**Five-axis gantry milling machine with tool changer**

**Who needs it**
- Pattern, mould and prototype shops that cut large plugs, plastics and aluminium. Today they re-clamp each piece several times.
- They have a forklift and an overhead crane, and service machines themselves with hand tools.
- 40 machines a year, at a middle price for this class.

**Work**
- Blanks up to 3.2 × 1.6 m and 0.7 m high, loaded from above or from a long side; 26.7 kN on the table.
- The tool tilts at least 100° and turns at least 200°, each way.
- Side load at the tip of a 100 mm tool, in any attitude: 150 N with five axes moving, 500 N with tilt and turn locked.
- Cut parts true within 0.1 mm over 1 m after warm-up.
- Spindle of at least 10 kW and 18,000 rpm, for the shops' HSK-F63 holders.
- 30 tools of up to 5.4 kg each, changed unattended.
- Rapid travel of at least 10 m/min on every linear axis.
- Two shifts a day.

**Room and supplies**
- Floor area within 5.5 × 7.5 m, all equipment included; ceiling at 4.5 m.
- At most 8.5 t without a blank.
- 220 V three-phase, 19 kW; compressed air at 6 bar.
- Indoor workshop, 15 to 30 °C.
- Flood coolant and chips stay off the floor.

**Safety**
- Emergency stop brings spindle and axes to rest within 2 s.
- Anyone whom a moving part meets outside the machine, at front or rear, feels less than 150 N.

# The design

## What the blank and the tool tip demand

The table is 3,658 × 1,829 mm, and the tool's axis must cover the whole blank. The hardest load case is a horizontal tool. Its tip lies 230 + 100 = 330 mm from the tilt axis, so 150 N asks for 50 N m and 500 N for 165 N m. Gravity adds about 31 N m on tilt: 5.4 kg of tool at 0.27 m, and 28 kg of spindle at about 0.06 m.

## What moves, and what stays

| Choice | Alternative | Why it loses |
|---|---|---|
| Fixed table, travelling bridge | Moving table | 2 × 3.2 m of bed leaves 1.1 m of the floor's length for tank, cabinets and chip chutes, and the moving mass changes by up to 2.7 t from blank to blank |
| Low base rails, columns on the bridge | Beam on high side walls | The walls close both long sides to the forklift |
| One 63 mm screw for the bridge | One 40 mm screw | See below |
| Tool carousel on the bridge | Fixed rack at the table's end | The bridge needs 13 s for 3.3 m; the saddle crosses its 2.2 m in 5.5 s |
| Two-armed fork | One arm | The whole tip load hangs on one bearing |

## A bridge of about 3.5 t on a long screw

The moving mass is an estimate, to be weighed. Size 35 rails carry it on four carriages rated at 60.2 kN, with about 8.6 kN on each on average.

The X screw has 40 mm lead and turns at 375 rpm for 15 m/min. Its whirling speed is about 1.89 × 10⁸ × d/L². With L = 4,155 mm, a 40 mm screw reaches 438 rpm, too close to running speed; 63 mm gives 690 rpm. The thread's root lowers both.

| Axis | Travel | Speed | Continuous thrust | Load |
|---|---|---|---|---|
| X | 3,683 mm | 15 m/min | 7.5 kN | 3.5 kN for 3.5 t at 1 m/s², plus screw and rotor |
| Y | 2,223 mm | 24 m/min | 3.4 kN | accelerates about 0.7 t |
| Z | 998 mm | 12 m/min | 8.5 kN | holds about 4.7 kN |

Thrust is 2π × torque × 0.9 / lead. X has a 3:1 gearbox of 95% efficiency; Y and Z are driven directly. Z has no counterbalance. Its 20 N m brake on a 10 mm lead holds 2π × 20 / 0.01 = 12.6 kN.

The beam is a cast box 560 mm high. Taken as a plain box with 18 mm walls, it sags about 0.01 mm under 0.7 t over the 1,906 mm between the columns. The ram is softer. At full depth the tip hangs 1,705 mm below the lower carriages' centres, and 500 N bends the ram's section about 0.05 mm, before any give in the bearings.

## Turning and tilting without slack

The C motor fits round a hollow sleeve in the ram, where a 150 mm stack has room. It gives 85 N m directly, against the 50 N m needed.

A fork arm has room for a 36 mm stack only, which gives 16.5 N m. A 6:1 spur stage raises this to 16.5 × 6 × 0.94 = 93 N m, against 81 N m. Plain gears would leave backlash in the cut, so the large gear is split and six springs wind its halves apart. At 39.8 N/mm, 5 mm of squeeze and 88 mm radius they give about 105 N m, more than the continuous load.

Each rotary axis has a ring brake of 210 N m on its springs and 360 N m with air. The locked tilt load is 165 + 31 = 196 N m. On the tilt side it also passes through six M6 screws on a 65 mm circle: 6 × 10 kN × 0.15 × 0.0325 m = 293 N m by friction.

## Thirty tools beside the cut

A vertical carousel turns the pockets, an air cylinder tips the lowest one down, and a double arm swaps tools. With 15 full pockets on one side the imbalance is 5.4 × 9.81 × 0.315 × 9.57 = 160 N m. The geared servo gives 48 × 5 × 0.97 = 233 N m. Spring-loaded slides grip the tool, and plungers lock them during the swing, so springs alone never hold it then.

## Pieces for forty machines a year

| Pieces | Material | Process | What it asks of the shape |
|---|---|---|---|
| Base frame | mild steel S235 | sawn tube and bar, welded | Rail and screw seats cast in resin after stress relief, as the shop can't mill 4.7 m |
| Table | aluminium 6061-T6 | routed, drilled | Three 25 mm panels to suit the router, sealed joints over bearers |
| Columns, beam, saddle, ram | cast iron | sand cast, faced, drilled | 1° draft; column core windows also give access to the beam screws |
| Fork, spindle carrier | aluminium 6061-T6 | routed or milled from block | Bores reached from outside |
| C sleeve; B gears and pinion | alloy steel 42CrMo4 | turned; gears also hobbed, hardened, ground | Sleeve, main gear and pinion carry their own bearing seats |
| C housing | steel C45 | turned | Grows with the motor's stator |
| Tool pockets, 1,200 a year | PA6-GF30 | injection moulded | 3 mm wall, drafted ribs |
| Double arm | steel C45 | laser cut, grips milled | Flat plate, 12 mm |
| Sheets of guard, cabinets and tank | steel DC01 | laser cut, mostly folded | Mostly 2 to 3 mm sheet, relieved corners |
| Windows | PC | routed | 6 mm, bonded inside |

Rails, screws, servos, ring motors, bearings, brakes, spindle, cam box and drives are bought.

## Lines that follow five axes

Cable carriers serve X, Y and Z with bend radii of 202, 140 and 95 mm. Below them the lines twist along the ram and pass the 56 mm bore of the C sleeve. A full turn of slack in the fork arm that stands 30 mm further out lets the spindle's lines follow the tilt. No slip ring or rotary union is needed, but C must unwind after 245°.

Coolant runs from the table into channels and gutters, through strainers into the base tubes, and by hose to the tank's chip basket. Chips caught in the gutters are swept out by hand.

## Building and servicing it

1. Weld and relieve the base, set it on its feet, cast the rail seats, fit the X rails, cross tie and screw, and cast the screw's seats.
2. Fit the table, then columns and beam; square and dowel them.
3. Fit the Y drive, then saddle and ram, joined on the bench.
4. Bolt on the head as one unit. Its eight screws are reached past the fork.
5. Add changer, guard, cabinets, tank, fence and pendant.

The Z servo comes out through the head cover's lid. Its brake goes with it, so a stack of timbers on table or blank must first carry the ram's 4.7 kN, at whatever height the servo has failed. The fork's arms can stand 210 to 1,208 mm above the table. The machine's kit therefore needs 22 timbers of 100 × 100 × 450 mm, not in the model yet, laid crosswise in pairs under both arms, with the upright spindle in their hollow. Boards and wedges fill the last 20 to 120 mm. Four crossings of 100 × 100 mm bear only 0.12 MPa. The coupling's clamp screw can be reached only with the ram parked near the top, through a hole in the head cover's back. How a ram that has failed lower is raised to there has to be worked out. The spindle's plugs lie under one cap.

## Check against the brief

| Target | Verdict |
|---|---|
| Blank size | Met with the tool upright: axis covers y −1,858 to 1,825 and x −1,185 to 1,038; columns 1,906 apart; raised 100 mm tool clears the table by 1,003 |
| Loading | Met up to 2.9 m, as the parked bridge's trip bars stand 2,958 mm behind the table's front edge; missed for longer blanks, which must be lowered overhanging the front and, still hanging from the crane, moved back under the bridge's header. Question to the buyer: is that acceptable, or should base, rails and screw grow by 0.3 m and sag more? |
| 26.7 kN on table | Met in strength when spread: even all of it at the middle of one cross member, 1,670 mm long, would give only 55 of 235 MPa. 5.2 kPa under the largest blank sags the 605 mm bay about 0.1 mm, and the base frame sags further, by an amount still to be worked out |
| Tilt, turn | Met: 120° and 245° each way |
| 150 N moving, 500 N locked | Turn met: 50 of 85 N m moving, 165 of 210 locked. Tilt met when locked: 196 of 210 N m on springs alone, 360 with air. Tilt when moving to be tested: 81 of 93 N m leaves only 12 for seals, bearings and winding lines |
| 0.1 mm over 1 m | Missed without linear scales: a screw that warms by 10 K alone costs about 0.12 mm |
| Spindle | Met: 12 kW, 20,000 rpm, HSK-F63 |
| 30 tools, 5.4 kg | Met; unattended changing to be tested |
| 10 m/min | Met: slowest axis 12 |
| Two shifts | To be tested, chiefly the twisting lines |
| Floor, height | Height met: 4.04 m. Floor met as drawn, 5.12 × 6.80 m; still to be checked with the fence named below |
| 8.5 t | Met by estimate: 7.4 t, which leaves 1.1 t for fence, trays, scales and any thicker side tubes |
| Supply | Air met at 6 bar. Power to be tested: 19 kW is 50 A at unity power factor, but spindle and linear servos alone are rated at 12 + 2.9 + 2.3 + 2.3 = 19.5 kW, so they can't all run at full power together. The control must be set to slow the feed once the drives together draw 16 kW, as chiller, pump and 24 V supply can take about 1.5 + 1.0 + 0.4 = 2.9 kW |
| 15 to 30 °C | To be tested |
| Coolant and chips | Missed at the front, where the trough's edge and both chutes are open below and need trays, whose size and emptying have to be worked out; elsewhere to be tested |
| Stop within 2 s | To be tested: drives brake, power drops after 1.5 s |
| Contact under 150 N | Met at the trip bars by calculation: under 70 N fully pushed, and the bridge stops in 24 of their 40 mm. Missed between the bars: 2.1 m at the front has only a strip curtain or header, and 2.5 m at the rear has no bar. Missed too at the right shoe, which stands 33 mm further back than the rear bar above it. A fence round the bridge's path must keep people out: its gates stay locked until all stands still, one of them opens a long side to the forklift, and the reset is outside, to be pressed once nobody is left within. Its line has to be worked out within 5.5 × 7.5 m |
| Service with hand tools | Not shown until there is a way to raise a ram that has failed low |
| 40 a year at a middle price | Not costed: pieces, bought units and hours have to be priced at that number |

These weak spots stay open:

- Linear position is read at the motors. A screw that warms by 10 K grows about 0.12 mm per metre, so warm-up and compensation decide accuracy. That is over the 0.1 mm allowed, so linear scales must read all three axes. Where scales and readers sit, and how the readers' cables pass the carriers, has to be worked out.
- The X screw can sag some 2.4 mm when its nut is at one end. It also lies 460 mm left of the middle, so forces at the right twist the bridge on its rails. What both cost in accuracy and in the nut's life has to be worked out before release, and with it whether the screw needs a travelling support.
- A horizontal tool pointing inward from the ends of travel gets no further out than x = 708 on the right, y = −1,528 at the front and y = 1,495 at the rear. The largest blank, centred, can be end-milled from the left side only. The axis of a horizontal tool also stops 335 mm above the table, so lower side faces need the blank raised on blocks. The buyer has to say whether that is enough or the travels must grow.
- A 100 mm tool stops 5 mm above the table; skimming the table takes a longer one.
- Pockets are 66 mm apart, so cutters wider than the 63 mm flange need empty neighbours. Question to the buyer: how many of the 30 are wider?
- Peak tilt torque can open the sprung gear mesh, so in the cut the control must keep the motor below 105 / (6 × 0.94) = 18.6 N m.
- The guard's strip curtain hangs to 40 mm above the table, so it drags over the blank as the bridge travels. It needs a way to lift its strips clear that still holds back the chips.
- The pendant's console stands 500 mm clear of the passing guard's handles, room enough for a body. A place 447 mm nearer the table would leave less than 100 mm, a crushing gap that no trip bar covers. On its castors the pendant can still be wheeled into that gap, so the fence must pass between it and the guard, where 360 mm is free.
- The base stands on four feet, 4.5 m apart lengthwise. Half the bridge at mid-span, 17 kN, would sag a bare side tube about 0.65 mm; the bearers welded on top reduce this, but accuracy must be proved there. Before the first test cuts, the control is set to correct height from the error measured along X against a straightedge on the table, which sinks with the tubes; if more than 0.1 mm over 1 m remains, the side tubes need thicker walls.

The model that follows has no fence, front trays or scales. I can't release it until it has all three, the points that are still to be worked out above are settled, and the buyer has answered on long blanks, side faces and wide cutters.

design.py (build123d, millimetres) builds the pieces and their assembly, and ends with product, the parts list, where each made piece names the folder of its shop programs. Its other words: bodies: what moves as one, the first standing still; joins: how the copies of a body hold; joints: a tree, each at 0 in the pose drawn; stops: copies that meet at the end of a range; couples: gears, screws, belts and cables; followers: pushed along until they touch; springs: their two ends; cables: drawn only; order: each copy with the way it comes from, and how far; show: about six seconds of the product at work; pushed: stays until it is moved on; carries: the load of its use; yearly: how many are made in a year; spec: the ratings, loads, sizes and flows of such a product; drives: what moves each axis; tools: tool points with their payload; tolerances: datums, sizes and fits that matter, by piece. Part 1 of 8:

FILE: design.py
"""Five-axis gantry mill: fixed table, travelling bridge, saddle, ram, fork head and a 30-pocket side changer."""
import math
from contextlib import contextmanager
from functools import cache

from build123d import *

# x runs across the table (machine Y), y toward the cabinets (machine X), z up; the origin lies under the table's centre.

# ---- strokes, measured from the parked pose
X_RANGE, Y_RANGE, Z_RANGE = (-3678, 5), (-2210, 13), (-990, 8)
C_RANGE, B_RANGE = (-245, 245), (-120, 120)

# ---- table
TABLE_L, TABLE_W, TABLE_T = 3658, 1829, 25
TABLE_Z = 760  # height of the top
TABLE_SEAM = 2
PANEL_L = (TABLE_L - 2 * TABLE_SEAM) / 3  # three panels, as the router takes no plate this large
PANEL_PITCH = PANEL_L + TABLE_SEAM
INNER_X, OUTER_X, ROW_Y, END_Y = 203, 848, 1082, 1797
TABLE_SCREWS = ([(s * INNER_X, t * y) for s in (-1, 1) for t in (-1, 1) for y in (254, 858, 1565)]
                + [(s * OUTER_X, y) for s in (-1, 1) for y in (-END_Y, -1200, -640, 0, 640, 1200, END_Y)]
                + [(305 * (k - 2.5), t * ROW_Y) for k in range(5) for t in (-1, 1)]
                + [(s * 283, t * END_Y) for s in (-1, 1) for t in (-1, 1)])
FIXTURE_HOLES = [(s * 876, t * y) for s in (-1, 1) for t in (-1, 1) for y in (519, 696)] + [(603, 1519)]
CLIP_W, CLIP_TOP, CLIP_T, CLIP_PITCH, CLIP_GROUP = 50, 39, 3, 348, 926

# ---- base
SIDE_W, SIDE_H, SIDE_WALL, SIDE_X = 200, 400, 10, 935
BASE_TOP, BASE_FRONT, BASE_REAR, CAP_T = 635, -1985, 2702, 8
BASE_BOTTOM = BASE_TOP - SIDE_H
MEMBER, MEMBER_WALL, MEMBER_HALF = 150, 8, SIDE_X - SIDE_W / 2
MEMBER_YS = (-1918, -1600, -720, 160, 1040, 1918, 2604)
BEARER_W, BEARER_H = 40, TABLE_Z - TABLE_T - BASE_TOP
STRIP_W, STRIP_H, STRIP_X, RESIN_T = 50, 22, 1010, 3
X_RAIL_Z = BASE_TOP + STRIP_H + RESIN_T
FOOT_X, FOOT_YS, FOOT_GAP, GUSSET_T, FOOT_Z, FOOT_H = 1088, (-1900, 2625), 120, 25, 60, 60
CHANNEL_W, CHANNEL_H, CHANNEL_L, CHANNEL_X, CHANNEL_Y, CHANNEL_SCREWS, DRAIN_Y, DRAIN_D = 100, 55, 1810, 922, 908, (-800, 700), 1760, 40
GUTTER_W, GUTTER_L, GUTTER_Y, GUTTER_SCREW_X = 136, 1940, 1886, 865  # under the table's ends
RETURN_X, RETURN_Y, RETURN_Z, RETURN_BORE, WEIR, COCK_CAP_T = 880, 2450, 200, 34, 30, 20  # the coolant's way back to the tank
TROUGH_W, TROUGH_REAR, TROUGH_FRONT, TROUGH_FALL = 1856, -1958, -2461, 4
PIPE, PIPE_X, PIPE_Z, PIPE_END = 100, 925, 300, -2150
CHUTE_W, CHUTE_X, CHUTE_TOP, CHUTE_BOTTOM, CHUTE_KNEE, CHUTE_FRONT = 238, 916, 600, 200, -2621, -2806
APRON_W, APRON_YS = 1882, (1966, 2045, 2656)

# ---- size 35 profile rails
RAIL_W, RAIL_H, RAIL_PITCH, RAIL_SINK, GUIDE_H = 34, 29, 80, 12, 55
CARRIAGE_L, CARRIAGE_W, CARRIAGE_HOLES = 138, 70, (72, 50)
RAIL_END, SHOULDER_H = 30, 4  # least length beyond the last screw; height of the edge that a rail is set against
# Each rail runs on 23 or more past its carriages where the buffers touch, further than these can be squeezed.
X_RAIL_X, X_RAIL_Y, X_RAIL_L, X_CARRIAGE_YS = 1012, 370, 4760, (1790, 2648)
Y_RAIL_X, Y_RAIL_L, Y_RAIL_GAP, Y_CARRIAGE_XS = -12, 3000, 460, (-235, 355)
Z_RAIL_GAP, Z_RAIL_L, Z_CARRIAGE_ZS = 210, 1590, (2470, 2868)

# ---- ball screws and their mounts but for the X motor
X_SCREW_X, X_SCREW_Z, X_SHOULDER, X_SCREW_D, X_LEAD, X_THREAD = -460, 390, 2575, 63, 40, 4155
SCREW_D, Y_LEAD, Z_LEAD = 40, 25, 10
X_GEAR, X_SERVO_L, SERVO_L = 3, 390, 290  # load inertia: 4 times the rotor's on X, 6 times on Y
X_STAGE, SUN_D, SUN_L = 130, 40, 30  # the X servo's planetary stage: its depth behind the flange, and its sun gear
NUT_L, NUT_FLANGE, NUT_FACE, AXIS_H, BLOCK, END_T, BUFFER_L = 71, 17, 70, 67, 130, 30, 30
BUFFER_SPOTS, END_BUFFER_SPOTS, X_BUFFER_SPOT = [(-47, 47, 0), (47, 47, 0)], [(-18, 55, 0), (18, 55, 0)], (60, -15)
X_BUFFER_D, X_STUD, X_STUD_L = 50, 10, 16  # the X buffers, and the bar that meets them
X_MOUNT_L, X_FLANGE_T, X_BUFFER_L, END_PAD_T, X_SWITCH_H, Y_SWITCH_H = 160, 23, 40, 25, 50, 38
X_KEY_HOLE, KEY_HOLE = (20, 27, -72), (14, 19, -61)  # diameter, offset and place of the way to a coupling's clamp screw

# ---- bridge
TIE_W, TIE_H, TIE_Y, TIE_Z, LEG_T = 300, 150, 2183, 120, 40
COLUMN_X, SHOE_W, SHOE_T, SHOE_L, SHOE_Y = 953, 260, 40, 1026, 2205
SHOE_Z = X_RAIL_Z + GUIDE_H
LEG_X = COLUMN_X + SHOE_W
BEAM_Y, BEAM_D, BEAM_LEFT, BEAM_RIGHT = 2245, 358, -1492, 1498
BEAM_Z, BEAM_H, BEAM_WALL, RECESS_D, RECESS_H = 2160, 560, 18, 122, 200
BEAM_MID, BEAM_TOP = BEAM_Z + BEAM_H / 2, BEAM_Z + BEAM_H
COLUMN_H, COLUMN_W, COLUMN_FOOT, COLUMN_TOE, COLUMN_KNEE, COLUMN_PARTING = BEAM_Z - SHOE_Z - SHOE_T, 337, 174, 367, 375, 150
COLUMN_LID, COLUMN_WINDOWS, WINDOW_SIZE = 43, (560, 1200), (250, 220)
DRAFT = 1

# ---- saddle, ram and their covers
HEAD_X, HEAD_Y = 1025, 1820
PIVOT_Z, RAM_FOOT = 2085, 300
SADDLE_Y, SADDLE_T, SADDLE_D, SADDLE_LEFT, SADDLE_RIGHT, SADDLE_FLOOR = BEAM_Y - GUIDE_H, 35, 120, -309, 415, 25
BOSS_HALF, BOSS_BOTTOM, BOSS_TOP, Y_NUT_X, Y_NUT_BOSS, Y_NUT_NECK = 170, -50, 510, 305, 40, 64
RAM_HALF, RAM_BACK, RAM_RAILS, RAM_L, RAM_RING, Z_SCREW_Y, Z_END = 140, 110, 195, 1545, 42, 180, 45
RAM_WINDOW, RAM_WINDOW_Z, RAM_CABLE_X, BUNDLE_HOLE, LINE_DUCT_L, LINE_DUCT_W, LINE_DUCT_D, LINE_DUCT_Z, RISER_Y = (160, 180), 320, 70, 63, 220, 94, 25, 3520, 1985
Z_HOME_Z, Z_LIMIT_Z = RAM_L - 10, RAM_L + Z_RANGE[0] - 5  # home and overtravel switch, over the ram's foot
SHEET = 2
EDGE_BREAK, RELIEF = 0.3, 1  # on cut edges that a hand meets; beside the end of a bend
COVER_HALF, COVER_FRONT, COVER_BACK, COVER_CORNER, COVER_BOTTOM, COVER_TOP, LAMP_Z = 172, -225, 250, 35, 2400, 4040, 45
TRAY_X, TRAY_W, TRAY_REAR, TRAY_Z, TRAY_T = 1030, 301, 2568, 3000, 3
X_CARRIER_X, X_CARRIER_W, X_CARRIER_Y, X_CARRIER_R, X_CARRIER_Z = -1330, 194, 2856, 202, 300
Y_CARRIER_Y, Y_CARRIER_W, Y_CARRIER_LOOP, Y_CARRIER_ENDS, CARRIER_H = 2444, 194, 1221, (4, 1180), 50
HOSE_CARRIER_Y, HOSE_CARRIER_LOOP, CABLE_Y, TAB_T, WIDE_TAB, NARROW_TAB = 2306, 1335, 2480, 5, 150, 27
Z_CARRIER_R, Z_CARRIER_Z, Z_CARRIER_LEGS, DROP_X, HOSE_DROP_X = 95, 700, (200, 640), 35, 80

# ---- head, measured from the crossing of B and C
FORK_R, FORK_IN, FORK_OUT, FORK_WALL, CROWN_UNDER, CROWN_TOP, ARM_FLOOR = 125, 77, 213, 11, 180, 243, 109
IDLE_SHIFT, CROWN_HALF, CROWN_BORE, SEAL_LIP, IDLE_SEAL_D = 30, 95, 76, 1.5, 95  # the idle arm stands further out, to make room for the spindle's lines
CARRIER_HALF, CARRIER_FRONT, CARRIER_REAR, SPINDLE_D, NOSE, TOOL_L = 75, -160, 100, 120, -230, 100
COLLET_D, COLLET_BORE, COLLET_ROOT = 25.6, 24, 90  # the tool's clamping collet; its root lies so far behind the nose
TRUNNION_BORE, LINE_WAY_W, LINE_WAY_Y, LINE_WAY_Z, CARRIER_CAP_H, CARRIER_CAP_T, PORT_Y = 48, 49, 95, -28, 55, 5, 10
PORTS = {"power": (28, -21, 129), "coolant": (22, 6, 131), "water in": (15, 27, 135), "water out": (15, 27, 117),  # diameter, x and z of each on the spindle's rear
         "encoder": (16, -22, 105), "release": (11, -3, 108), "sealing air": (11, 11, 108)}
B_MODULE, B_TEETH, B_PINION_TEETH, B_GEAR_U, B_GEAR_W, B_BACKLASH, B_MESH = 2, 108, 18, 121, 20, 0.05, 0.25  # the motor cup can be set B_MESH toward the gear
B_CENTRES = B_MODULE * (B_TEETH + B_PINION_TEETH) / 2
B_SPLIT, B_HUB_D, B_SPRINGS, B_SPRING_R, B_SPRING_L, SETTING_HOLE = 129, 110, 6, 88, 26, (5, 76, 44)
B_SPRING = (2, 10, 8, 31)  # wire, outside, coils, free length: wound up by one tooth, the six hold the mesh shut with 105 N m
B_CUP_U, B_CUP_D, B_CUP_L, B_STATOR_D, B_GAP_D, B_ROTOR_BORE, B_STACK = 143, 180, 64, 156, 116, 96, 36
B_BELL_ZS, GASKET_T, GASKET_GAP = (41, 57), 2, 1.6
ROLLER_BORE, ROLLER_D, ROLLER_W = 100, 150, 20
C_BEARING_Z, C_HOUSING_D, C_FLANGE_D, C_STACK_Z, C_STACK, C_STATOR_D, C_GAP_D, C_ROTOR_BORE = 279, 190, 276, 332, 150, 170, 128, 90
C_CAP_Z, C_CAP_T, SLEEVE_BORE, HUB_D, HUB_L, BRAKE_T, CABLE_WAY_Z, CABLE_WAY_D = 500, 25, 56, 80, 28, 16, 208, 46
C_SCREW_ANGLES, KEYWAY_ANGLES, KEYWAY_D = (-30, -10, 10, 30, 150, 170, 190, 210), (135, 315), 3
FIT, MILLED_FIT, PRESS = 0.04, 0.1, 0.02  # clearance of a pilot in a bored and in a milled seat, taken off the shaft; interference of a pressed seat
FLOAT, CLAMP_GAP = 0.03, 0.5  # play of a bearing that slides in its seat; gap under a cap, so that it bears on the bearing alone

# ---- tool changer; its own x points from the carousel to the spindle
CHANGE_X, CHANGER_TURN, PLATE_A, PLATE_T, PLATE_HALF, PLATE_TAIL = -1185, 10, -668, 25, 345, 690
CAROUSEL_Z, POCKETS, POCKET_R, PIVOT_R, POCKET_L, POCKET_D = 2073, 30, 315, 275, 108, 58
DISC_R, DISC_Z, DISC_T, RETAINER_T, PIN_D, PIN_L, LUG_T, LUG_Y, TIP_STROKE = 282, 25, 10, 5, 6, 40, 4, 17, 85
RING_MODULE, RING_TEETH, RING_PINION_TEETH, INDEXER_SHAFT = 3, 100, 20, 22
RING_CENTRES = RING_MODULE * (RING_TEETH + RING_PINION_TEETH) / 2
ARM_HALF, ARM_Z, ARM_T, ARM_DROP, CAM_BOX_Z = 330, 1676, 12, 100, 1760
SLIDE_Y, SLIDE_W, SLIDE_T, SLIDE_XS, SLIDE_STROKE, GUIDE_XS, GUIDE_T, SPRING_D, SPRING_L = 24, 14, 10, (182, 307.5), 11, (48, 286), 14, 10, 47
LOCK_SPOT, LOCK_D, LOCK_L, LOCK_TAIL, STEM_D, STEM_L, STEM_HEAD = (64, -1.5), 20, 22, 73, 10, 70, (16, 7)  # the slides' locks
HOUSING_A, HOUSING_BS, HOUSING_ZS = -223, (-378, 332), (1745, 2330)
BRACKET_B, BRACKET_H, BRACKET_T, BRACKET_SKEW = 534, 300, 20, 7
BRACKET_FOOT_T, BRACKET_FOOT_W, BRACKET_FOOT_L, BRACKET_FOOT_Y, BRACKET_HOLE, STAY_T = 40, 250, 320, 2420, 22, 40
BRACKET_Z = BEAM_Z - BRACKET_FOOT_T - BRACKET_H / 2

# ---- guard
GUARD_LEFT, GUARD_RIGHT, GUARD_FRONT, GUARD_DEPTH, GUARD_SEAM = -2391, 1569, 1240, 60, 2212
GUARD_BOTTOM, HEADER_H, FLOOR_BEND, FLOOR_FALL, FLOOR_RUN, FLOOR_LIP_RUN = 790, 570, 1211, 16, 258, 55
GUARD_H = BEAM_TOP - GUARD_BOTTOM
OPENING, GUARD_SPLIT, LEFT_POST_W, RIGHT_SEAM, RIGHT_END, TOP_BAR_X = 1012, -1760, 150, 2320, 2568, -1533
WING_CORNER, WING_END, WING_TOP = (-1843, 2630), -1498, 2400
WING_TAB_Z, WING_TAB_H, WING_TAB_L, WING_SCREW_Y, WING_SCREW_GAP = 2330, 120, 60, 2583, 80  # the tab that ties the wing's wall to the beam
TRIP_FRAME_XS = (-2306, -1488)
PANE_Z, PANE_H, PANE_RIM, PANE_LAP = 1600, 900, 90, 20  # windows
TRIP_H, TRIP_BAR, PLUG_HEAD, TRIP_YS = 20, 40, 6, {"front": 1164, "rear left": 2684, "rear right": 2645}  # height over the guard's floor, section, end plugs, inner faces
TRIP_Z = GUARD_BOTTOM + TRIP_H
# A bar yields 40. The bridge, at 250 mm/s, stops within 24: 6 to the switching point, 8 in the 30 ms of relay and drive, 10 under the X servo's peak torque.
TRIP_STROKE, TRIP_ROD_D, TRIP_ROD_L, TRIP_HOLE = 40, 12, 340, 14
TRIP_SEAT, TRIP_SPRING_L, TRIP_BUSH_L, COLLAR_D, COLLAR_L = 166, 90, 70, 28, 11  # from the bar to the spring's seat, and on along the rod

# ---- cabinets, tank and pendant
CABINET_X, CABINET_W, CABINET_H, CABINET_Y, CABINET_D, DUCT_Y = 389, 910, 1500, 3036, 236, 2900
CABINET_TOP, CABINET_SIDE, ARM_XS, POST_XS, PROP_X = BASE_TOP + CABINET_H, CABINET_X + CABINET_W / 2, (420, 772), (405, 769), -795
OVERHEAD_X, OVERHEAD_L, OVERHEAD_Y, OVERHEAD_W, BOX_H, LIP = -619, 1634, 2983, 300, 160, 22
JUNCTION_W, JUNCTION_L, JUNCTION_Y, JUNCTION_Z, BOOM, BOOM_L, BOOM_Y = 141, 336, 3080, 1760, 80, 730, 2970
AIR_Y, AIR_W, AIR_H, AIR_Z, AIR_D, AIR_DOOR, DOOR_OPEN, CABINET_SWING = 2988, 345, 700, 1250, 183, 322, 121, 192
BOOM_ARM_W, BOOM_ARM_H, BOOM_ARM_L, BOOM_Z = 40, 60, 430, JUNCTION_Z + BOOM / 2
MAINS_WAY, SIGNAL_WAY, HOSE_WAY, AIR_INLET_Y = (3175, 1825), (3094, 1450), (2968, 1250), 3090  # y and z of the holes between the cabinets
TANK_LEFT, TANK_RIGHT, TANK_FRONT, TANK_REAR, TANK_SPLIT, TANK_FLOOR, TANK_TOP, TANK_T, LEDGE = -1003, 693, 2806, 3991, 3513, 40, 270, 3, 132
LID_L, LID_W, LID_D, LID_RIM, LID_RIB_X, PUMP_LID_T, PUMP_SPOT, CHILLER_SPOT, BASKET_X, BASKET_D = 697, 469, 30, 24, 125, 5, (596, 3130), (75, 3080), -451, 130
PENDANT_X, PENDANT_Y, STAND_T, STAND_Z, STAND_RAMP, POST = 2350, -1300, 6, 45, 30, 100  # 500 clear of the passing guard's handles
CONSOLE_W, CONSOLE_H, CONSOLE_D, CONSOLE_Z = 477, 560, 76, 1330
BOARD_X, BOARD_Z, STANDOFF_D, STANDOFF_L, EARTH_X, EARTH_Z = 300, 1050, 4.2, 12, 800, 2040
BOARD_L, BOARD_W, BOARD_T, BOARD_HOLES = 140, 90, 1.6, [(x, y) for x in (-65, 65) for y in (-40, 40)]

# ---- ISO threads: pitch, clearance hole, counterbore, head of a socket cap screw
PITCH = {3: 0.5, 4: 0.7, 5: 0.8, 6: 1, 8: 1.25, 10: 1.5, 12: 1.75, 16: 2, 24: 3}
TAP_DRILL = {3: 2.5, 4: 3.3, 5: 4.2, 6: 5, 8: 6.8, 10: 8.5, 12: 10.2, 16: 14, 24: 21}
CLEARANCE = {3: 3.4, 4: 4.5, 4.8: 5.5, 5: 5.5, 6: 6.6, 8: 9, 10: 11, 12: 13.5, 16: 17.5}
COUNTERBORE = {4: 8, 5: 9.5, 6: 11, 8: 14, 10: 18, 12: 20}
CAP_HEAD = {3: (5.5, 2.5), 4: (7, 3), 5: (8.5, 4), 6: (10, 5), 8: (13, 6), 10: (16, 8), 12: (18, 10), 16: (24, 14)}
BUTTON_HEAD = {3: (5.7, 1.65, 2), 4: (7.6, 2.2, 2.5), 5: (9.5, 2.75, 3), 6: (10.5, 3.3, 4)}
SHEET_PILOT, CLAMP_HOLE, CLAMP_SINK = 3.8, 9, 9.6
SPOT_D, SPOT_DEPTH = 20, 2  # spot face through the cast skin, left bare for an earthing lug

UP, DOWN, LEFT, RIGHT, FRONT, REAR = (0, 0, 1), (0, 0, -1), (-1, 0, 0), (1, 0, 0), (0, -1, 0), (0, 1, 0)
ADD, CUT = Mode.ADD, Mode.SUBTRACT
STEEL, PLATE, IRON, ALU, C45, CRMO = "mild steel S235", "steel DC01", "cast iron", "aluminium 6061-T6", "steel C45", "alloy steel 42CrMo4"
BASE_GREEN, BEAM_ORANGE, CREAM, OLIVE, TEAL, MINT = (f"#{c} paint" for c in ("e1ff94", "ff6711", "ffffb4", "a8be62", "1292b4", "9cffd5"))


# ======================================================================== features used by many pieces
PIECES, HOLES = {}, {}


def made(name, material, finish):
    """Lists a piece that the shop makes."""
    PIECES[name] = {"folder": name.lower().replace(" ", "_").replace("/", "_"), "material": material, "finish": finish}
    return cache


def bought(name, sold_as, finish, grams, material="steel", **more):
    """Lists a piece that is sold as such."""
    PIECES[name] = {"bought": sold_as, "material": material, "finish": finish, "grams": grams, **more}
    return cache


def cos(angle):
    return math.cos(math.radians(angle))


def sin(angle):
    return math.sin(math.radians(angle))


def seat(origin, normal, x_dir=None):
    """The place whose z is the normal."""
    return Plane(origin, x_dir or (REAR if abs(normal[0]) > 0.9 else RIGHT), normal).location


def circle_of(diameter, angles, z=0):
    """Points on a bolt circle; angles may be a count."""
    angles = [360 * (k + 0.5) / angles for k in range(angles)] if isinstance(angles, int) else angles
    return [(diameter / 2 * cos(a), diameter / 2 * sin(a), z) for a in angles]


def grid(xs, ys, zs):
    xs, ys, zs = (v if isinstance(v, (list, tuple, range)) else [v] for v in (xs, ys, zs))
    return [(x, y, z) for x in xs for y in ys for z in zs]


def about(middle, half):
    return middle - half, middle + half


def rectangle(x0, x1, y0, y1, r=0):
    return [(x0, y0, r), (x1, y0, r), (x1, y1, r), (x0, y1, r)]


def outline(points, plane=Plane.XY):
    """A sketch through (x, y) corners; a third number rounds the corner, or chamfers it if negative."""
    ends = []
    for before, point, after in zip(points[-1:] + points[:-1], points, points[1:] + points[:1]):
        here, size = Vector(*point[:2]), point[2] if len(point) > 2 else 0
        a, b = (Vector(*before[:2]) - here).normalized(), (Vector(*after[:2]) - here).normalized()
        half = math.radians(a.get_angle(b)) / 2
        back = size / math.tan(half) if size > 0 else -size
        crown = here + (a + b).normalized() * (size / math.sin(half) - size) if size > 0 else None
        ends.append((here + a * back, crown, here + b * back))
    with BuildLine() as line:
        for (start, crown, end), following in zip(ends, ends[1:] + ends[:1]):
            if crown is not None:
                ThreePointArc(start, crown, end)
            elif (end - start).length > 1e-6:
                Line(start, end)
            if (following[0] - end).length > 1e-6:
                Line(end, following[0])
    face = Face(Wire(line.edges()))
    return plane * (face if face.normal_at().Z > 0 else -face)


def prism(points, z0, z1, plane=Plane.XY, mode=ADD, taper=0):
    """Extrudes an outline from z0 to z1 of a plane."""
    face = outline(points, plane.offset(z0))
    extrude(face if z1 > z0 else -face, abs(z1 - z0), taper=taper, mode=mode)


def block(x0, x1, y0, y1, z0, z1, mode=ADD):
    with Locations(((x0 + x1) / 2, (y0 + y1) / 2, (z0 + z1) / 2)):
        Box(abs(x1 - x0), abs(y1 - y0), abs(z1 - z0), mode=mode)


def rounds(d, z0, z1, spots=((0, 0),), plane=Plane.XY, mode=ADD):
    """Cylinders from z0 to z1 of a plane."""
    with Locations(*[plane.location * Pos(x, y, (z0 + z1) / 2) for x, y, *_ in spots]):
        Cylinder(d / 2, abs(z1 - z0), mode=mode)


def bores(d, z0, z1, spots=((0, 0),), plane=Plane.XY):
    rounds(d, z0, z1, spots, plane, CUT)


def countersinks(across, points, way):
    """90 degree cones whose mouths lie at the points; way looks into the metal."""
    add([Solid.make_cone(across / 2 + 1, 1, across / 2, Plane(Vector(point) - Vector(way), z_dir=way)) for point in points], mode=CUT)


def turned(*points, mode=ADD):
    """Revolves a half section of (diameter, z) corners about z."""
    revolve(outline([(p[0] / 2, *p[1:]) for p in points], Plane.XZ), Axis.Z, mode=mode)


def ring(bore, d, z0, z1, edge=0):
    turned((bore, z0, -edge), (d, z0, -edge), (d, z1, -edge), (bore, z1, -edge))


def coil_spring(sizes, length):
    wire, outside, *_ = sizes
    with BuildPart() as spring:
        ring(outside - 2 * wire, outside, 0, length)
    return spring.part


def bearing_cap(bore, seat_d, d, t):
    """A ring whose nose, on z = 0, clamps a bearing's outer ring."""
    turned((bore, 0, -0.5), (seat_d - 1, 0), (seat_d - 1, CLAMP_GAP), (d, CLAMP_GAP), (d, t, -0.5), (bore, t, -0.5))


def bar(length, w, h, wall=0):
    """Stock bar or rectangular tube along x, about the origin."""
    prism(rectangle(-w / 2, w / 2, -h / 2, h / 2, 1.5 * wall), -length / 2, length / 2, Plane.YZ)
    if wall:
        prism(rectangle(wall - w / 2, w / 2 - wall, wall - h / 2, h / 2 - wall, wall / 2), -length / 2, length / 2, Plane.YZ, CUT)


def angle_bar(length, w, h, wall):
    """Stock angle along x, its heel on the axis and its legs along y and z."""
    prism([(0, 0), (w, 0), (w, wall), (wall, wall), (wall, h), (0, h)], -length / 2, length / 2, Plane.YZ)


def bend(plane, start, end, angle, t):
    """Adds a bend of inside radius t to an edge of sheet that lies from 0 to t on a plane, left of the edge.
    Returns the plane of the sheet beyond it: x runs back along the edge, y away from it."""
    a, b = plane.from_local_coords(start), plane.from_local_coords(end)
    along = (a - b).normalized()
    hinge = Axis(b + plane.z_dir * (2 * t if angle > 0 else -t), along if angle > 0 else -along)
    revolve(Face(Wire.make_polygon([a, b, b + plane.z_dir * t, a + plane.z_dir * t])), hinge, abs(angle))
    turn = lambda v: v.rotate(Axis((0, 0, 0), hinge.direction), abs(angle))
    return Plane(hinge.position + turn(b - hinge.position), along, turn(plane.z_dir))


def flange(plane, start, end, t, *legs):
    """Folds one leg after another, each (angle, flat length), from an edge. Returns the last leg's plane."""
    width = math.dist(start, end)
    for angle, length in legs:
        plane = bend(plane, start, end, angle, t)
        prism(rectangle(0, width, 0, length), 0, t, plane)
        start, end = (width, length), (0, length)
    return plane


def pan(w, h, depth, t=SHEET, sides="NESW", lips="", lip=LIP):
    """A folded pan by its outside sizes, its back on z = 0. Lips turn in, or out if lip is negative. Where two sides meet, the corner has a square relief."""
    x0, x1 = -w / 2 + 2 * t * ("W" in sides), w / 2 - 2 * t * ("E" in sides)
    y0, y1 = -h / 2 + 2 * t * ("S" in sides), h / 2 - 2 * t * ("N" in sides)
    prism(rectangle(x0, x1, y0, y1), 0, t)
    edges = {"S": ((x0, y0), (x1, y0)), "E": ((x1, y0), (x1, y1)), "N": ((x1, y1), (x0, y1)), "W": ((x0, y1), (x0, y0))}
    for side in sides:
        legs = [(90, depth - 4 * t), (math.copysign(90, lip), abs(lip) - 2 * t)] if side in lips else [(90, depth - 2 * t)]
        flange(Plane.XY, *edges[side], t, *legs)
    for (along, across), (x, y) in {"SW": (x0, y0), "SE": (x1, y0), "NE": (x1, y1), "NW": (x0, y1)}.items():
        if along in sides and across in sides:
            block(x - math.copysign(RELIEF, x), math.copysign(w, x), y - math.copysign(RELIEF, y), math.copysign(h, y), 0, depth, CUT)


def spur_teeth(module, teeth, z0, z1, backlash=0.1):
    """Cuts 20 degree involute gaps round a blank; a tooth points along x."""
    pitch_r, base_r = module * teeth / 2, module * teeth / 2 * cos(20)
    root_r, tip_r = pitch_r - 1.25 * module, pitch_r + 1.2 * module
    involute = lambda r: math.degrees(math.sqrt(max(r * r / base_r ** 2 - 1, 0)) - math.acos(min(base_r / r, 1)))
    flank = lambda r, side: circle_of(2 * r, [side * (90 / teeth + math.degrees(backlash / 2 / pitch_r) + involute(r) - involute(pitch_r))])[0][:2]
    low = max(base_r, root_r + 0.25 * module)
    with BuildLine() as gap:
        for side in (-1, 1):
            Line(flank(root_r, side), flank(low, side))
            Spline([flank(low + (tip_r - low) * (k / 4) ** 1.5, side) for k in range(5)])
        for r in (root_r, tip_r):
            Line(flank(r, -1), flank(r, 1))
    cutter = Solid.extrude(Pos(0, 0, z0) * Face(Wire(gap.edges())), (0, 0, z1 - z0))
    add([Rot(0, 0, 360 * (k + 0.5) / teeth) * cutter for k in range(teeth)], mode=CUT)


@cache
def hole_tool(kind, d, length, grip, sink):
    """The hole for one screw whose head bears on z = 0, or for one end of a dowel."""
    with BuildPart() as tool:
        if kind == "reamed":
            turned((0, 0), (d, 0), (d, 0.5 - length), (d - 0.2, 0.5 - length), (d - 0.2, -length), (0, -length - 0.3 * (d - 0.2)))
        elif kind == "clear":
            turned((0, -grip), (CLEARANCE[d], -grip), (CLEARANCE[d], 0), *([(COUNTERBORE[d], 0), (COUNTERBORE[d], sink)] if sink else []), (0, sink))
        elif d in PITCH:
            thread = -length - 1.5 * PITCH[d]
            floor = thread - 2 * PITCH[d]
            turned((0, -grip), (d, -grip), (d, thread), (TAP_DRILL[d], thread), (TAP_DRILL[d], floor), (0, floor - 0.3 * TAP_DRILL[d]))
        else:
            rounds(SHEET_PILOT, -length, -grip)
    return tool.part.solid()


def screw_holes(name):
    """Cuts the clearance and tapped holes that the assembly plan below asks of a piece."""
    if name in HOLES:
        add([place * hole_tool(*hole) for place, hole in HOLES[name].values()], mode=CUT)


def stock_piece(name, length, w, h, wall=0):
    with BuildPart() as piece:
        bar(length, w, h, wall)
        screw_holes(name)
    return piece.part


def sharp_edges(part, inside):
    """The edges at which two faces meet in an inside, or else an outside, corner."""
    normals = {}
    for face in part.faces():
        for edge in face.edges():
            normals.setdefault(edge, []).append(face.normal_at(edge @ 0.5))
    return [edge for edge, n in normals.items() if len(n) == 2 and n[0].get_angle(n[1]) > 20 and part.is_inside(edge @ 0.5 + (n[0] - n[1]) * 0.05) == inside]


def dressed(make):
    """Breaks the cut edges of a piece that a hand meets and that is too large to tumble. With edge=0 it stays as laser or saw leave it."""
    def make_dressed(edge=EDGE_BREAK):
        blank = make()
        with BuildPart() as piece:
            add(blank)
            if edge:
                chamfer([e for e in sharp_edges(piece.part, inside=False) if not e.is_closed], edge)
        return piece.part
    return make_dressed


def flat_piece(name, points, t, windows=(), holes=()):
    with BuildPart() as piece:
        prism(points, 0, t)
        for window in windows:
            prism(window, 0, t, mode=CUT)
        for d, *spot in holes:
            bores(d, 0, t, [spot])
        screw_holes(name)
    return piece.part


def centred(w, h, r=0, x=0, y=0):
    return rectangle(*about(x, w / 2), *about(y, h / 2), r)


def hex_socket(across, top, depth):
    prism([p[:2] for p in circle_of(across / cos(30), 6)], top - depth, top, mode=CUT)


@cache
def make_screw(kind, d, length):
    """ISO 4762 cap screw, ISO 7380 button screw, ISO 4026 set screw or pan-head sheet metal screw."""
    with BuildPart() as screw:
        if kind == "Cap":
            head, key = CAP_HEAD[d]
            turned((0, -length), (d, -length, -0.12 * min(d, 5)), (d, 0), (head, 0), (head, d, -0.1 * d), (0, d))
            hex_socket(key, d, 0.55 * d)
        elif kind == "Button":
            head, high, key = BUTTON_HEAD[d]
            turned((0, -length), (d, -length, -0.12 * min(d, 5)), (d, 0), (head, 0), (head, 0.15 * high), (0.8 * head, 0.7 * high), (1.3 * key, high), (0, high))
            hex_socket(key, high, 0.6 * high)
        elif kind == "Set":
            turned((0, -length), (d, -length, -0.6), (d, 0), (0, 0))
            hex_socket(d / 2, 0, 0.39 * length)
        else:
            turned((0, -length), (1, -length), (d, 0.8 * d - length), (d, 0), (1.9 * d, 0), (1.9 * d, 2.3), (6.1, 4), (0, 4))
            hex_socket(3, 4, 2.2)
    return screw.part


# ======================================================================== base: a welded frame of rectangular tube
BASE_MID = (BASE_FRONT + BASE_REAR) / 2


def base_side(name, hand):
    with BuildPart() as side:
        bar(BASE_REAR - BASE_FRONT, SIDE_W, SIDE_H, SIDE_WALL)
        bores(DRAIN_D, SIDE_H / 2 - SIDE_WALL, SIDE_H / 2, grid(about(-BASE_MID, DRAIN_Y) + about(-BASE_MID, GUTTER_Y), hand * (SIDE_X - CHANNEL_X), 0))  # channels and gutters drain into the tube
        bores(RETURN_BORE, -SIDE_H / 2, SIDE_WALL - SIDE_H / 2, [(RETURN_Y - BASE_MID, hand * (SIDE_X - RETURN_X))])
        screw_holes(name)
    return side.part


@made("Left base side", STEEL, BASE_GREEN)
def make_left_base_side():
    return base_side("Left base side", -1)


@made("Right base side", STEEL, BASE_GREEN)
def make_right_base_side():
    return base_side("Right base side", 1)


@made("Base front cap", STEEL, BASE_GREEN)
@dressed
def make_base_front_cap():
    outlet = centred(PIPE - 12, PIPE - 12 - WEIR, 6, PIPE_X - SIDE_X, PIPE_Z + WEIR / 2 - BASE_BOTTOM - SIDE_H / 2)
    return flat_piece("Base front cap", centred(SIDE_W, SIDE_H, 1.5 * SIDE_WALL), CAP_T, [outlet])


@made("Left rear cap", STEEL, BASE_GREEN)
@dressed
def make_left_rear_cap():
    return flat_piece("Left rear cap", centred(SIDE_W, SIDE_H, 1.5 * SIDE_WALL), COCK_CAP_T)


@made("Right rear cap", STEEL, BASE_GREEN)
@dressed
def make_right_rear_cap():
    return flat_piece("Right rear cap", centred(SIDE_W, SIDE_H, 1.5 * SIDE_WALL), CAP_T)


@bought("Flushing cock", "ball valve with hose tail, M16 male", "#b474b4 paint", 180, "brass", threads=[{"male": True, "d": 16, "pitch": 2, "from": [0, 0, 0], "to": [0, 0, -16]}])
def make_flushing_cock():
    with BuildPart() as cock:
        turned((9, -16), (16, -16), (16, 0), (26, 0), (26, 18), (48, 18), (48, 36, -8), (16, 36), (14, 64), (9, 64))
    return cock.part


ELBOW_R, ELBOW_TAIL = BASE_BOTTOM - RETURN_Z, 40


@bought("Drain elbow", "steel weld elbow 90 deg, 33.7 x 2.6, with a tail for a 32 mm hose", BASE_GREEN, 210)
def make_drain_elbow():
    with BuildPart() as elbow:
        with BuildSketch():
            Circle(33.7 / 2)
            Circle(33.7 / 2 - 2.6, mode=CUT)
        revolve(axis=Axis((ELBOW_R, 0, 0), FRONT), revolution_arc=90)
        extrude(elbow.faces().sort_by(Axis.X)[-1], ELBOW_TAIL)
        extrude(elbow.faces().sort_by(Axis.Z)[-1], SIDE_WALL)
    return elbow.part


@made("Front member", STEEL, BASE_GREEN)
def make_front_member():
    return stock_piece("Front member", 2 * MEMBER_HALF, MEMBER, MEMBER, MEMBER_WALL)


@made("Cross member", STEEL, BASE_GREEN)
def make_cross_member():
    return stock_piece("Cross member", 2 * MEMBER_HALF, MEMBER, MEMBER, MEMBER_WALL)


@made("Screw end member", STEEL, BASE_GREEN)
def make_screw_end_member():
    return stock_piece("Screw end member", 2 * MEMBER_HALF, MEMBER, MEMBER, MEMBER_WALL)


@made("Rail strip", STEEL, BASE_GREEN)
def make_rail_strip():  # bright bar, drilled with its own rail as the jig
    return stock_piece("Rail strip", X_RAIL_L, STRIP_W, STRIP_H)


# The seats of the X rails and of the X screw are cast in resin on the stress-relieved base, as no mill here takes a base of 4.7 m
RESIN = "steel-filled epoxy resin, poured to cast machine seats, 160 MPa"


@bought("Rail seat", RESIN, "dark grey plastic", 2000, "resin")
def make_rail_seat():  # both are cast under ground master bars, set level and parallel within 0.03 by laser; the rail lies against the shoulder
    half, edge = STRIP_W / 2, RAIL_W / 2 + STRIP_X - X_RAIL_X
    with BuildPart() as bed:
        prism([(-half, 0), (half, 0), (half, RESIN_T + SHOULDER_H), (edge, RESIN_T + SHOULDER_H), (edge, RESIN_T), (-half, RESIN_T)], -X_RAIL_L / 2, X_RAIL_L / 2, Plane.YZ)
        screw_holes("Rail seat")
    return bed.part


@bought("Housing seat", RESIN, "dark grey plastic", 200, "resin")
def make_housing_seat():  # injected behind the flange once the screw is lined up with the rails
    with BuildPart() as bed:
        ring(BLOCK + 4, 240, 0, RESIN_T)
        screw_holes("Housing seat")
    return bed.part


@bought("Nut seat", RESIN, "dark grey plastic", 40, "resin")
def make_nut_seat():  # injected behind the nut's flange
    with BuildPart() as bed:
        ring(98, 145, 0, RESIN_T)
        screw_holes("Nut seat")
    return bed.part


@made("End block pad", STEEL, BASE_GREEN)
def make_end_block_pad():
    return stock_piece("End block pad", BLOCK, 40, END_PAD_T)


@made("X switch post", STEEL, BASE_GREEN)
def make_x_switch_post():
    return stock_piece("X switch post", 40, 25, X_SWITCH_H)


@made("Y switch spacer", STEEL, "zinc steel")
def make_y_switch_spacer():
    return stock_piece("Y switch spacer", Y_SWITCH_H, 40, 25)


@made("Inner bearer", STEEL, BASE_GREEN)
def make_inner_bearer():
    return stock_piece("Inner bearer", 2 * END_Y + BEARER_W, BEARER_W, BEARER_H)


@made("Outer bearer", STEEL, BASE_GREEN)
def make_outer_bearer():
    return stock_piece("Outer bearer", 2 * END_Y + BEARER_W, BEARER_W, BEARER_H)


@made("Cross bearer", STEEL, BASE_GREEN)
def make_cross_bearer():
    return stock_piece("Cross bearer", OUTER_X - INNER_X - BEARER_W, BEARER_W, BEARER_W)


@made("Middle bearer", STEEL, BASE_GREEN)
def make_middle_bearer():
    return stock_piece("Middle bearer", 2 * INNER_X - BEARER_W, BEARER_W, BEARER_W)


@made("Foot gusset", STEEL, BASE_GREEN)
@dressed
def make_foot_gusset():  # origin at the lower outer corner of the base side
    low = FOOT_Z - BASE_BOTTOM
    return flat_piece("Foot gusset", [(-135, 0), (-135, -40), (-20, low), (105, low), (105, 65), (45, 365), (0, 365), (0, 0)], GUSSET_T,
                      holes=[(X_STUD, *X_BUFFER_SPOT)])  # M10


@made("Foot block", STEEL, BASE_GREEN)
def make_foot_block():
    with BuildPart() as foot:
        bar(FOOT_GAP, 100, FOOT_H)
        bores(24, -FOOT_H / 2, FOOT_H / 2)  # M24
    return foot.part


@bought("Levelling foot", "machine levelling foot M24 x 170, base 125, 5000 kg", "blackened steel", 2600, threads=[{"male": True, "d": 24, "pitch": 3, "from": [0, 0, 35], "to": [0, 0, 180]}])
def make_levelling_foot():
    with BuildPart() as foot:
        turned((0, 0), (125, 0), (125, 15), (50, 30), (24, 30), (24, 180), (0, 180))
        block(-8, 8, -8, 8, 180, 200)
    return foot.part


PIECES["Foot nut"] = {"bought": "ISO4032 M24"}


@cache
def make_foot_nut():
    with BuildPart() as nut:
        prism([p[:2] for p in circle_of(36 / cos(30), range(0, 360, 60))], 0, 21.5)
        turned((24, 0), (41.6, 0, -2.2), (41.6, 21.5, -2.2), (24, 21.5), mode=Mode.INTERSECT)
    return nut.part


@made("X motor plate", STEEL, BASE_GREEN)
def make_x_motor_plate():
    return flat_piece("X motor plate", rectangle(-140, 140, -140, BASE_TOP - 20 - X_SCREW_Z, 15), 30, holes=[(BLOCK + 4, 0, 0)])


PANEL_OUTLINE = centred(TABLE_W, PANEL_L, 1)


def table_panel(name, middle):  # the machine skims its own table once this is screwed down, which makes it parallel to the travel
    with BuildPart() as panel:
        prism(PANEL_OUTLINE, -TABLE_T, 0)
        bores(12, -TABLE_T, 0, [(x, y - middle) for x, y in FIXTURE_HOLES if abs(y - middle) < PANEL_L / 2])  # M12
        screw_holes(name)
        under, *_, top = panel.faces().sort_by(Axis.Z)
        chamfer(top.edges() + under.outer_wire().edges(), EDGE_BREAK)
    return panel.part


@made("Table front", ALU, "#4512d5 paint")
def make_table_front():
    return table_panel("Table front", -PANEL_PITCH)


@made("Table middle", ALU, "#4512d5 paint")
def make_table_middle():
    return table_panel("Table middle", 0)


@made("Table rear", ALU, "#4512d5 paint")
def make_table_rear():
    return table_panel("Table rear", PANEL_PITCH)


@bought("Seam seal", "polyurethane joint sealant, proof against coolant", "#4512d5 plastic", 110, "rubber")
def make_seam_seal():  # fills the joint of two panels, over a bearer
    with BuildPart() as seal:
        block(-TABLE_W / 2, TABLE_W / 2, -TABLE_SEAM / 2, TABLE_SEAM / 2, -TABLE_T, 0)
    return seal.part


@made("Edge clip", PLATE, "#ace172 paint")
def make_edge_clip():  # origin on the table's upper edge, the table toward -y
    with BuildPart() as clip:
        prism(rectangle(-CLIP_W / 2, CLIP_W / 2, CLIP_T - CLIP_TOP, -CLIP_T), CLIP_T, 2 * CLIP_T)
        flange(Plane.XY.offset(CLIP_T), (CLIP_W / 2, -CLIP_T), (-CLIP_W / 2, -CLIP_T), CLIP_T, (-90, TABLE_T - 1))
        screw_holes("Edge clip")
    return clip.part


@made("Chip channel", PLATE, "#253117 paint")
@dressed
def make_chip_channel():
    with BuildPart() as channel:
        pan(CHANNEL_L, CHANNEL_W, CHANNEL_H, sides="NS")
        bores(DRAIN_D, 0, SHEET, [(DRAIN_Y - CHANNEL_Y, 0)])
        with BuildSketch(), Locations((CHANNEL_SCREWS[0], 0)):
            SlotOverall(CLEARANCE[5] + 2, CLEARANCE[5])  # takes up the scatter between the two screws
        extrude(amount=SHEET, mode=CUT)
        screw_holes("Chip channel")
    return channel.part


@made("End gutter", PLATE, BASE_GREEN)
@dressed
def make_end_gutter():
    with BuildPart() as gutter:
        pan(GUTTER_L, GUTTER_W, CHANNEL_H, sides="NS")
        bores(DRAIN_D, 0, SHEET, grid(about(0, CHANNEL_X), 0, 0))
        with BuildSketch(), Locations((GUTTER_SCREW_X, 0)):
            SlotOverall(CLEARANCE[5] + 4, CLEARANCE[5])  # takes up the scatter of the welded base
        extrude(amount=SHEET, mode=CUT)
        screw_holes("End gutter")
    return gutter.part


def gutter_end(name, w):
    return flat_piece(name, [(-w / 2, 0, 2 * SHEET), (w / 2, 0, 2 * SHEET), (w / 2, CHANNEL_H), (-w / 2, CHANNEL_H)], SHEET)


@made("Channel end", PLATE, "#253117 paint")
def make_channel_end():
    return gutter_end("Channel end", CHANNEL_W)


@made("Gutter end", PLATE, BASE_GREEN)
def make_gutter_end():
    return gutter_end("Gutter end", GUTTER_W)


@bought("Drain strainer", "drop-in strainer cup for a 40 mm drain, 35 deep, 1 mm mesh", "stainless steel", 20, "stainless steel 304")
def make_drain_strainer():  # keeps the chips in the gutter, from which they are swept
    d = DRAIN_D - 1.5
    with BuildPart() as cup:
        turned((0, -35), (d, -35), (d, 0), (52, 0), (52, 0.8), (d - 1.6, 0.8), (d - 1.6, -34.2), (0, -34.2))
        bores(8, -35, -34, [(0, 0), *circle_of(22, 6)])
    return cup.part


@made("Front trough", PLATE, "#754e97 paint")
@dressed
def make_front_trough():  # origin on the front edge of the front member
    t, half, lap = 3, TROUGH_W / 2 - 6, TROUGH_REAR - BASE_FRONT + CAP_T
    with BuildPart() as trough:
        prism(rectangle(-half, half, 0, lap), 0, t)
        run = (BASE_FRONT - CAP_T - TROUGH_FRONT - 2 * t) / cos(TROUGH_FALL) - 0.5
        deck = flange(Plane.XY, (-half, 0), (half, 0), t, (-TROUGH_FALL, run))
        flange(deck, (2 * half, run), (0, run), t, (TROUGH_FALL - 90, 60))
        screw_holes("Front trough")
    return trough.part


@made("Drain pipe", STEEL, "#12a37a paint")
def make_drain_pipe():
    return stock_piece("Drain pipe", BASE_FRONT - CAP_T - PIPE_END, PIPE, PIPE, 4)


@made("Chute funnel", PLATE, "#4a2545 paint")
@dressed
def make_chute_funnel():  # origin under the pipe's mouth
    near, far, run = PIPE / 2 + 4, 74, PIPE_END - TROUGH_FRONT
    with BuildPart() as funnel:
        dx, dy, _ = Vector(run - 2, far - near).normalized() * 2  # the outline steps in from each end of a bend, square to it
        side = [(far - dx, -run), (far - dx, 2 - run - dy), (far, 2 - run), (near, 0), (near - dx, -dy), (near - dx, 30)]
        prism([(-x, y) for x, y in side[::-1]] + side, 0, SHEET)
        flange(Plane.XY, (-near, 0), (-far, 2 - run), SHEET, (90, 80))
        flange(Plane.XY, (far, 2 - run), (near, 0), SHEET, (90, 80))
    return funnel.part


CHUTE_FLAT, CHUTE_SLOPE = TROUGH_FRONT - CHUTE_KNEE, 40
CHUTE_RUN = (CHUTE_KNEE - CHUTE_FRONT) / cos(CHUTE_SLOPE)


def chute_hood(name):  # origin at the top of its rear wall, outside
    half, tall = CHUTE_W / 2 - SHEET, CHUTE_TOP - CHUTE_BOTTOM
    with BuildPart() as hood:
        top = Plane.XY.offset(-SHEET)
        prism(rectangle(-half, half, -CHUTE_FLAT, -2 * SHEET), 0, SHEET, top)
        flange(top, (-half, -CHUTE_FLAT), (half, -CHUTE_FLAT), SHEET, (-CHUTE_SLOPE, CHUTE_RUN - 4))
        flange(top, (half, -2 * SHEET), (-half, -2 * SHEET), SHEET, (-90, tall - 2 * SHEET))
        prism(centred(130, 70, 6, 0, PIPE_Z - PIPE / 2 + 35 - CHUTE_TOP), 0, SHEET, Plane.XZ, CUT)
    return hood.part


@made("Left chute hood", PLATE, "#e413d8 paint")
@dressed
def make_left_chute_hood():
    return chute_hood("Left chute hood")


@made("Right chute hood", PLATE, "#e4af74 paint")
@dressed
def make_right_chute_hood():
    return chute_hood("Right chute hood")


@made("Chute cheek", PLATE, "#8f0084 paint")
@dressed
def make_chute_cheek():
    reach, tall = TROUGH_FRONT - CHUTE_FRONT, CHUTE_TOP - CHUTE_BOTTOM
    return flat_piece("Chute cheek", [(0, 0), (-CHUTE_FLAT - 2, 0), (-reach, -(CHUTE_RUN - 2) * sin(CHUTE_SLOPE)), (-reach, -tall), (0, -tall)], SHEET)


@made("Chute stay", STEEL, "#8f0084 paint")
def make_chute_stay():  # origin at the top of the trough's front edge
    return flat_piece("Chute stay", [(110, 110 * sin(TROUGH_FALL) / cos(TROUGH_FALL)), (110, 30), (-90, 30), (-90, -60), (-6, -60), (-6, -6 * sin(TROUGH_FALL) / cos(TROUGH_FALL))], 12)


@made("Rear apron", PLATE, "#83623d paint")
def make_rear_apron():
    half, lip = APRON_W / 2, 20
    with BuildPart() as apron:
        prism(rectangle(-half, half, 0, APRON_YS[2] - APRON_YS[1]), 0, SHEET)
        flange(Plane.XY, (-half, 0), (half, 0), SHEET, (lip, (APRON_YS[1] - APRON_YS[0]) / cos(lip)))
        screw_holes("Rear apron")
    return apron.part


@made("Rear kerb", STEEL, "#9212b4 paint")
def make_rear_kerb():
    with BuildPart() as kerb:
        angle_bar(APRON_W, 50, 50, 4)
        screw_holes("Rear kerb")
    return kerb.part


# ======================================================================== guides, screws and servos
def rail_section(length, play=0, mode=ADD):
    w, n, h = RAIL_W / 2 + play, 12.5 + play, RAIL_H
    side = [(w, -play), (w, 13), (n, 17), (n, 20), (w, 23), (w, h + play, -1.5)]
    prism(side + [(-p[0], *p[1:]) for p in side[::-1]], -length / 2, length / 2, Plane.YZ, mode)


def rail_spots(length):
    count = (length - 2 * RAIL_END) // RAIL_PITCH + 1
    return [((k - (count - 1) / 2) * RAIL_PITCH, 0, RAIL_H - RAIL_SINK) for k in range(count)]


def rail(name, length):
    with BuildPart() as piece:
        rail_section(length)
        screw_holes(name)
    return piece.part

def carriage(name):
    with BuildPart() as piece:
        prism(rectangle(-CARRIAGE_W / 2, CARRIAGE_W / 2, 7.5, GUIDE_H, -1), -53, 53, Plane.YZ)
        block(-CARRIAGE_L / 2, CARRIAGE_L / 2, -34, 34, 7.5, GUIDE_H - 2.5)  # end caps with wipers
        rail_section(CARRIAGE_L, 0.15, CUT)
        screw_holes(name)
    return piece.part


GUIDE = {axis: f"profile rail and carriage 35, long, {length} long, 60.2 kN" for axis, length in zip("XYZ", (X_RAIL_L, Y_RAIL_L, Z_RAIL_L))}


@bought("X rail", GUIDE["X"], "ground steel", 30000, "bearing steel")
def make_x_rail():
    return rail("X rail", X_RAIL_L)


@bought("Y rail", GUIDE["Y"], "ground steel", 18900, "bearing steel")
def make_y_rail():
    return rail("Y rail", Y_RAIL_L)


@bought("Z rail", GUIDE["Z"], "ground steel", 10000, "bearing steel")
def make_z_rail():
    return rail("Z rail", Z_RAIL_L)


@bought("X carriage", GUIDE["X"], "ground steel", 1920, "bearing steel")
def make_x_carriage():
    return carriage("X carriage")


@bought("Y carriage", GUIDE["Y"], "ground steel", 1920, "bearing steel")
def make_y_carriage():
    return carriage("Y carriage")


@bought("Z carriage", GUIDE["Z"], "ground steel", 1920, "bearing steel")
def make_z_carriage():
    return carriage("Z carriage")


def thread_length(stroke):
    return stroke[1] - stroke[0] + NUT_L + 2 * BUFFER_L


def fine_thread(male, d, z0, z1, pitch=1.5):
    return [{"male": male, "d": d, "pitch": pitch, "from": [0, 0, z0], "to": [0, 0, z1]}]


def ball_screw(d, length, journal, seat_l, end_d, end_l):
    """Its shoulder on z = 0; below it the bearing seat, the lock nut's thread and the drive end."""
    with BuildPart() as screw:
        turned((0, -end_l), (end_d, -end_l, -0.5), (end_d, -seat_l), (journal, -seat_l), (journal, 0), (d, 0, -0.05 * d), (d, length - 3, -1),
               (36, length - 3), (36, length), (30, length), (30, length + 16), (28.6, length + 16), (28.6, length + 17.6), (30, length + 17.6),  # groove DIN 471
               (30, length + 24, -0.5), (0, length + 24))
    return screw.part


@bought("Shaft circlip", "shaft circlip DIN 471 30 x 1.5, groove 28.6 x 1.6", "blackened steel", 3, "spring steel", flexible=True)
def make_shaft_circlip():
    with BuildPart() as clip:
        rounds(34.2, 0, 1.5, [(0, 0.7)])
        block(-6, 6, -19, -10, 0, 1.5)
        bores(28.6, 0, 1.5)
        block(-2.1, 2.1, -20, 0, 0, 1.5, CUT)
        bores(2, 0, 1.5, [(-4.1, -16.8), (4.1, -16.8)])
    return clip.part


def ball_nut(name, screw_d, d, length, flange_d, flats):
    with BuildPart() as nut:
        turned((screw_d + 0.4, -length), (d, -length, -1), (d, 0), (flange_d, 0), (flange_d, NUT_FLANGE), (screw_d + 0.4, NUT_FLANGE))
        block(-flange_d, flange_d, -flats / 2, flats / 2, -length, NUT_FLANGE, Mode.INTERSECT)
        screw_holes(name)
    return nut.part


SCREW_SET = {"X": f"ball screw and nut {X_SCREW_D} x {X_LEAD}, thread {X_THREAD} long, 95 kN",
             "Y": f"ball screw and nut {SCREW_D} x {Y_LEAD}, thread {thread_length(Y_RANGE)} long, 39 kN",
             "Z": f"ball screw and nut {SCREW_D} x {Z_LEAD}, thread {thread_length(Z_RANGE)} long, 52.9 kN"}


@bought("X ball screw", SCREW_SET["X"], "bright steel", 95000, "bearing steel", threads=fine_thread(True, 40, -60, -38))
def make_x_ball_screw():
    return ball_screw(X_SCREW_D, X_THREAD, 40, 60, 32, 92)


@bought("Y ball screw", SCREW_SET["Y"], "bright steel", 22000, "bearing steel", threads=fine_thread(True, 30, -48, -28))
def make_y_ball_screw():
    return ball_screw(SCREW_D, thread_length(Y_RANGE), 30, 48, 25, 78)


@bought("Z ball screw", SCREW_SET["Z"], "bright steel", 10800, "bearing steel", threads=fine_thread(True, 30, -48, -28))
def make_z_ball_screw():
    return ball_screw(SCREW_D, thread_length(Z_RANGE), 30, 48, 25, 78)


@bought("X ball nut", SCREW_SET["X"], "grey steel", 4600, "bearing steel")
def make_x_ball_nut():
    return ball_nut("X ball nut", X_SCREW_D, 95, 110, 145, 105)


@bought("Y ball nut", SCREW_SET["Y"], "grey steel", 2314, "bearing steel")
def make_y_ball_nut():
    return ball_nut("Y ball nut", SCREW_D, 73, NUT_L, 114, 84)


@bought("Z ball nut", SCREW_SET["Z"], "grey steel", 2314, "bearing steel")
def make_z_ball_nut():
    return ball_nut("Z ball nut", SCREW_D, 73, NUT_L, 114, 84)


BEARINGS = {"Large thrust pair": ("angular contact bearing pair 40 x 90 x 40, 60 deg, preloaded, 59 kN", 40, 90, 40, 1300),
            "Thrust pair": ("angular contact bearing pair 30 x 62 x 30, 60 deg, preloaded, 29 kN", 30, 62, 30, 450),
            "End bearing": ("deep groove ball bearing 6206 2RS, 30 x 62 x 16, 19.5 kN", 30, 62, 16, 200),
            "Head roller bearing": ("crossed roller bearing 100 x 150 x 20, split outer ring, 50.9 kN", ROLLER_BORE, ROLLER_D, ROLLER_W, 1450),
            "Head ball bearing": ("deep groove ball bearing 61816 2RS, 80 x 100 x 10, 12.7 kN", HUB_D, 100, 10, 150),
            "Pinion bearing": ("angular contact bearing pair 7205, 25 x 52 x 30, 24 kN", 25, 52, 30, 260)}
for name, (sold_as, bore, outside, _, grams) in BEARINGS.items():
    bought(f"{name} inner ring", sold_as, "ground steel", round(0.4 * grams), "bearing steel")
    bought(f"{name} outer ring", sold_as, "ground steel", round(0.6 * grams), "bearing steel")


@cache
def make_bearing_ring(name, outer):
    _, bore, outside, width, _ = BEARINGS[name]
    pitch, shoulder, side = (bore + outside) / 2, (outside - bore) / 8, 1 if outer else -1
    with BuildPart() as piece:
        rim = outside if outer else bore
        race = [(pitch + side * 0.15 + rise, z) for rise, z in ((0, width - 1), (0, width / 2 + 2), (4, width / 2), (0, width / 2 - 2), (0, 1))]
        turned((rim, 0, -0.5), (rim, width, -0.5), (pitch + side * shoulder, width), *race, (pitch + side * shoulder, 0))
    return piece.part


def lock_nut(d, outside, width, relief=0):
    with BuildPart() as nut:
        ring(d, outside, 0, width, 0.8)
        if relief:
            bores(d + 6, 0, relief)
        with Locations((0, 0, width / 2)), PolarLocations(outside / 2, 4):
            Box(5, 6, width, mode=CUT)
    return nut.part


@bought("Lock nut M30", "precision bearing lock nut M30 x 1.5", "blackened steel", 80, threads=fine_thread(False, 30, 0, 14))
def make_lock_nut_m30():
    return lock_nut(30, 44, 14)


@bought("Lock nut M40", "precision bearing lock nut M40 x 1.5", "blackened steel", 170, threads=fine_thread(False, 40, 4, 16))
def make_lock_nut_m40():
    return lock_nut(40, 58, 16, 4)


@bought("Lock nut M95", "precision bearing lock nut M95 x 2", "blackened steel", 480, threads=fine_thread(False, 95, 4, 17, 2))
def make_lock_nut_m95():
    return lock_nut(95, 118, 17, 4)


def coupling(d, length, screw_bore, motor_bore):
    with BuildPart() as piece:
        turned((screw_bore, 0), (d, 0, -1), (d, -0.35 * length), (d - 8, -0.35 * length), (d - 8, -0.65 * length), (d, -0.65 * length), (d, -length, -1),
               (motor_bore, -length), (motor_bore, -length / 2 + 0.5), (screw_bore, -length / 2 + 0.5))
    return piece.part
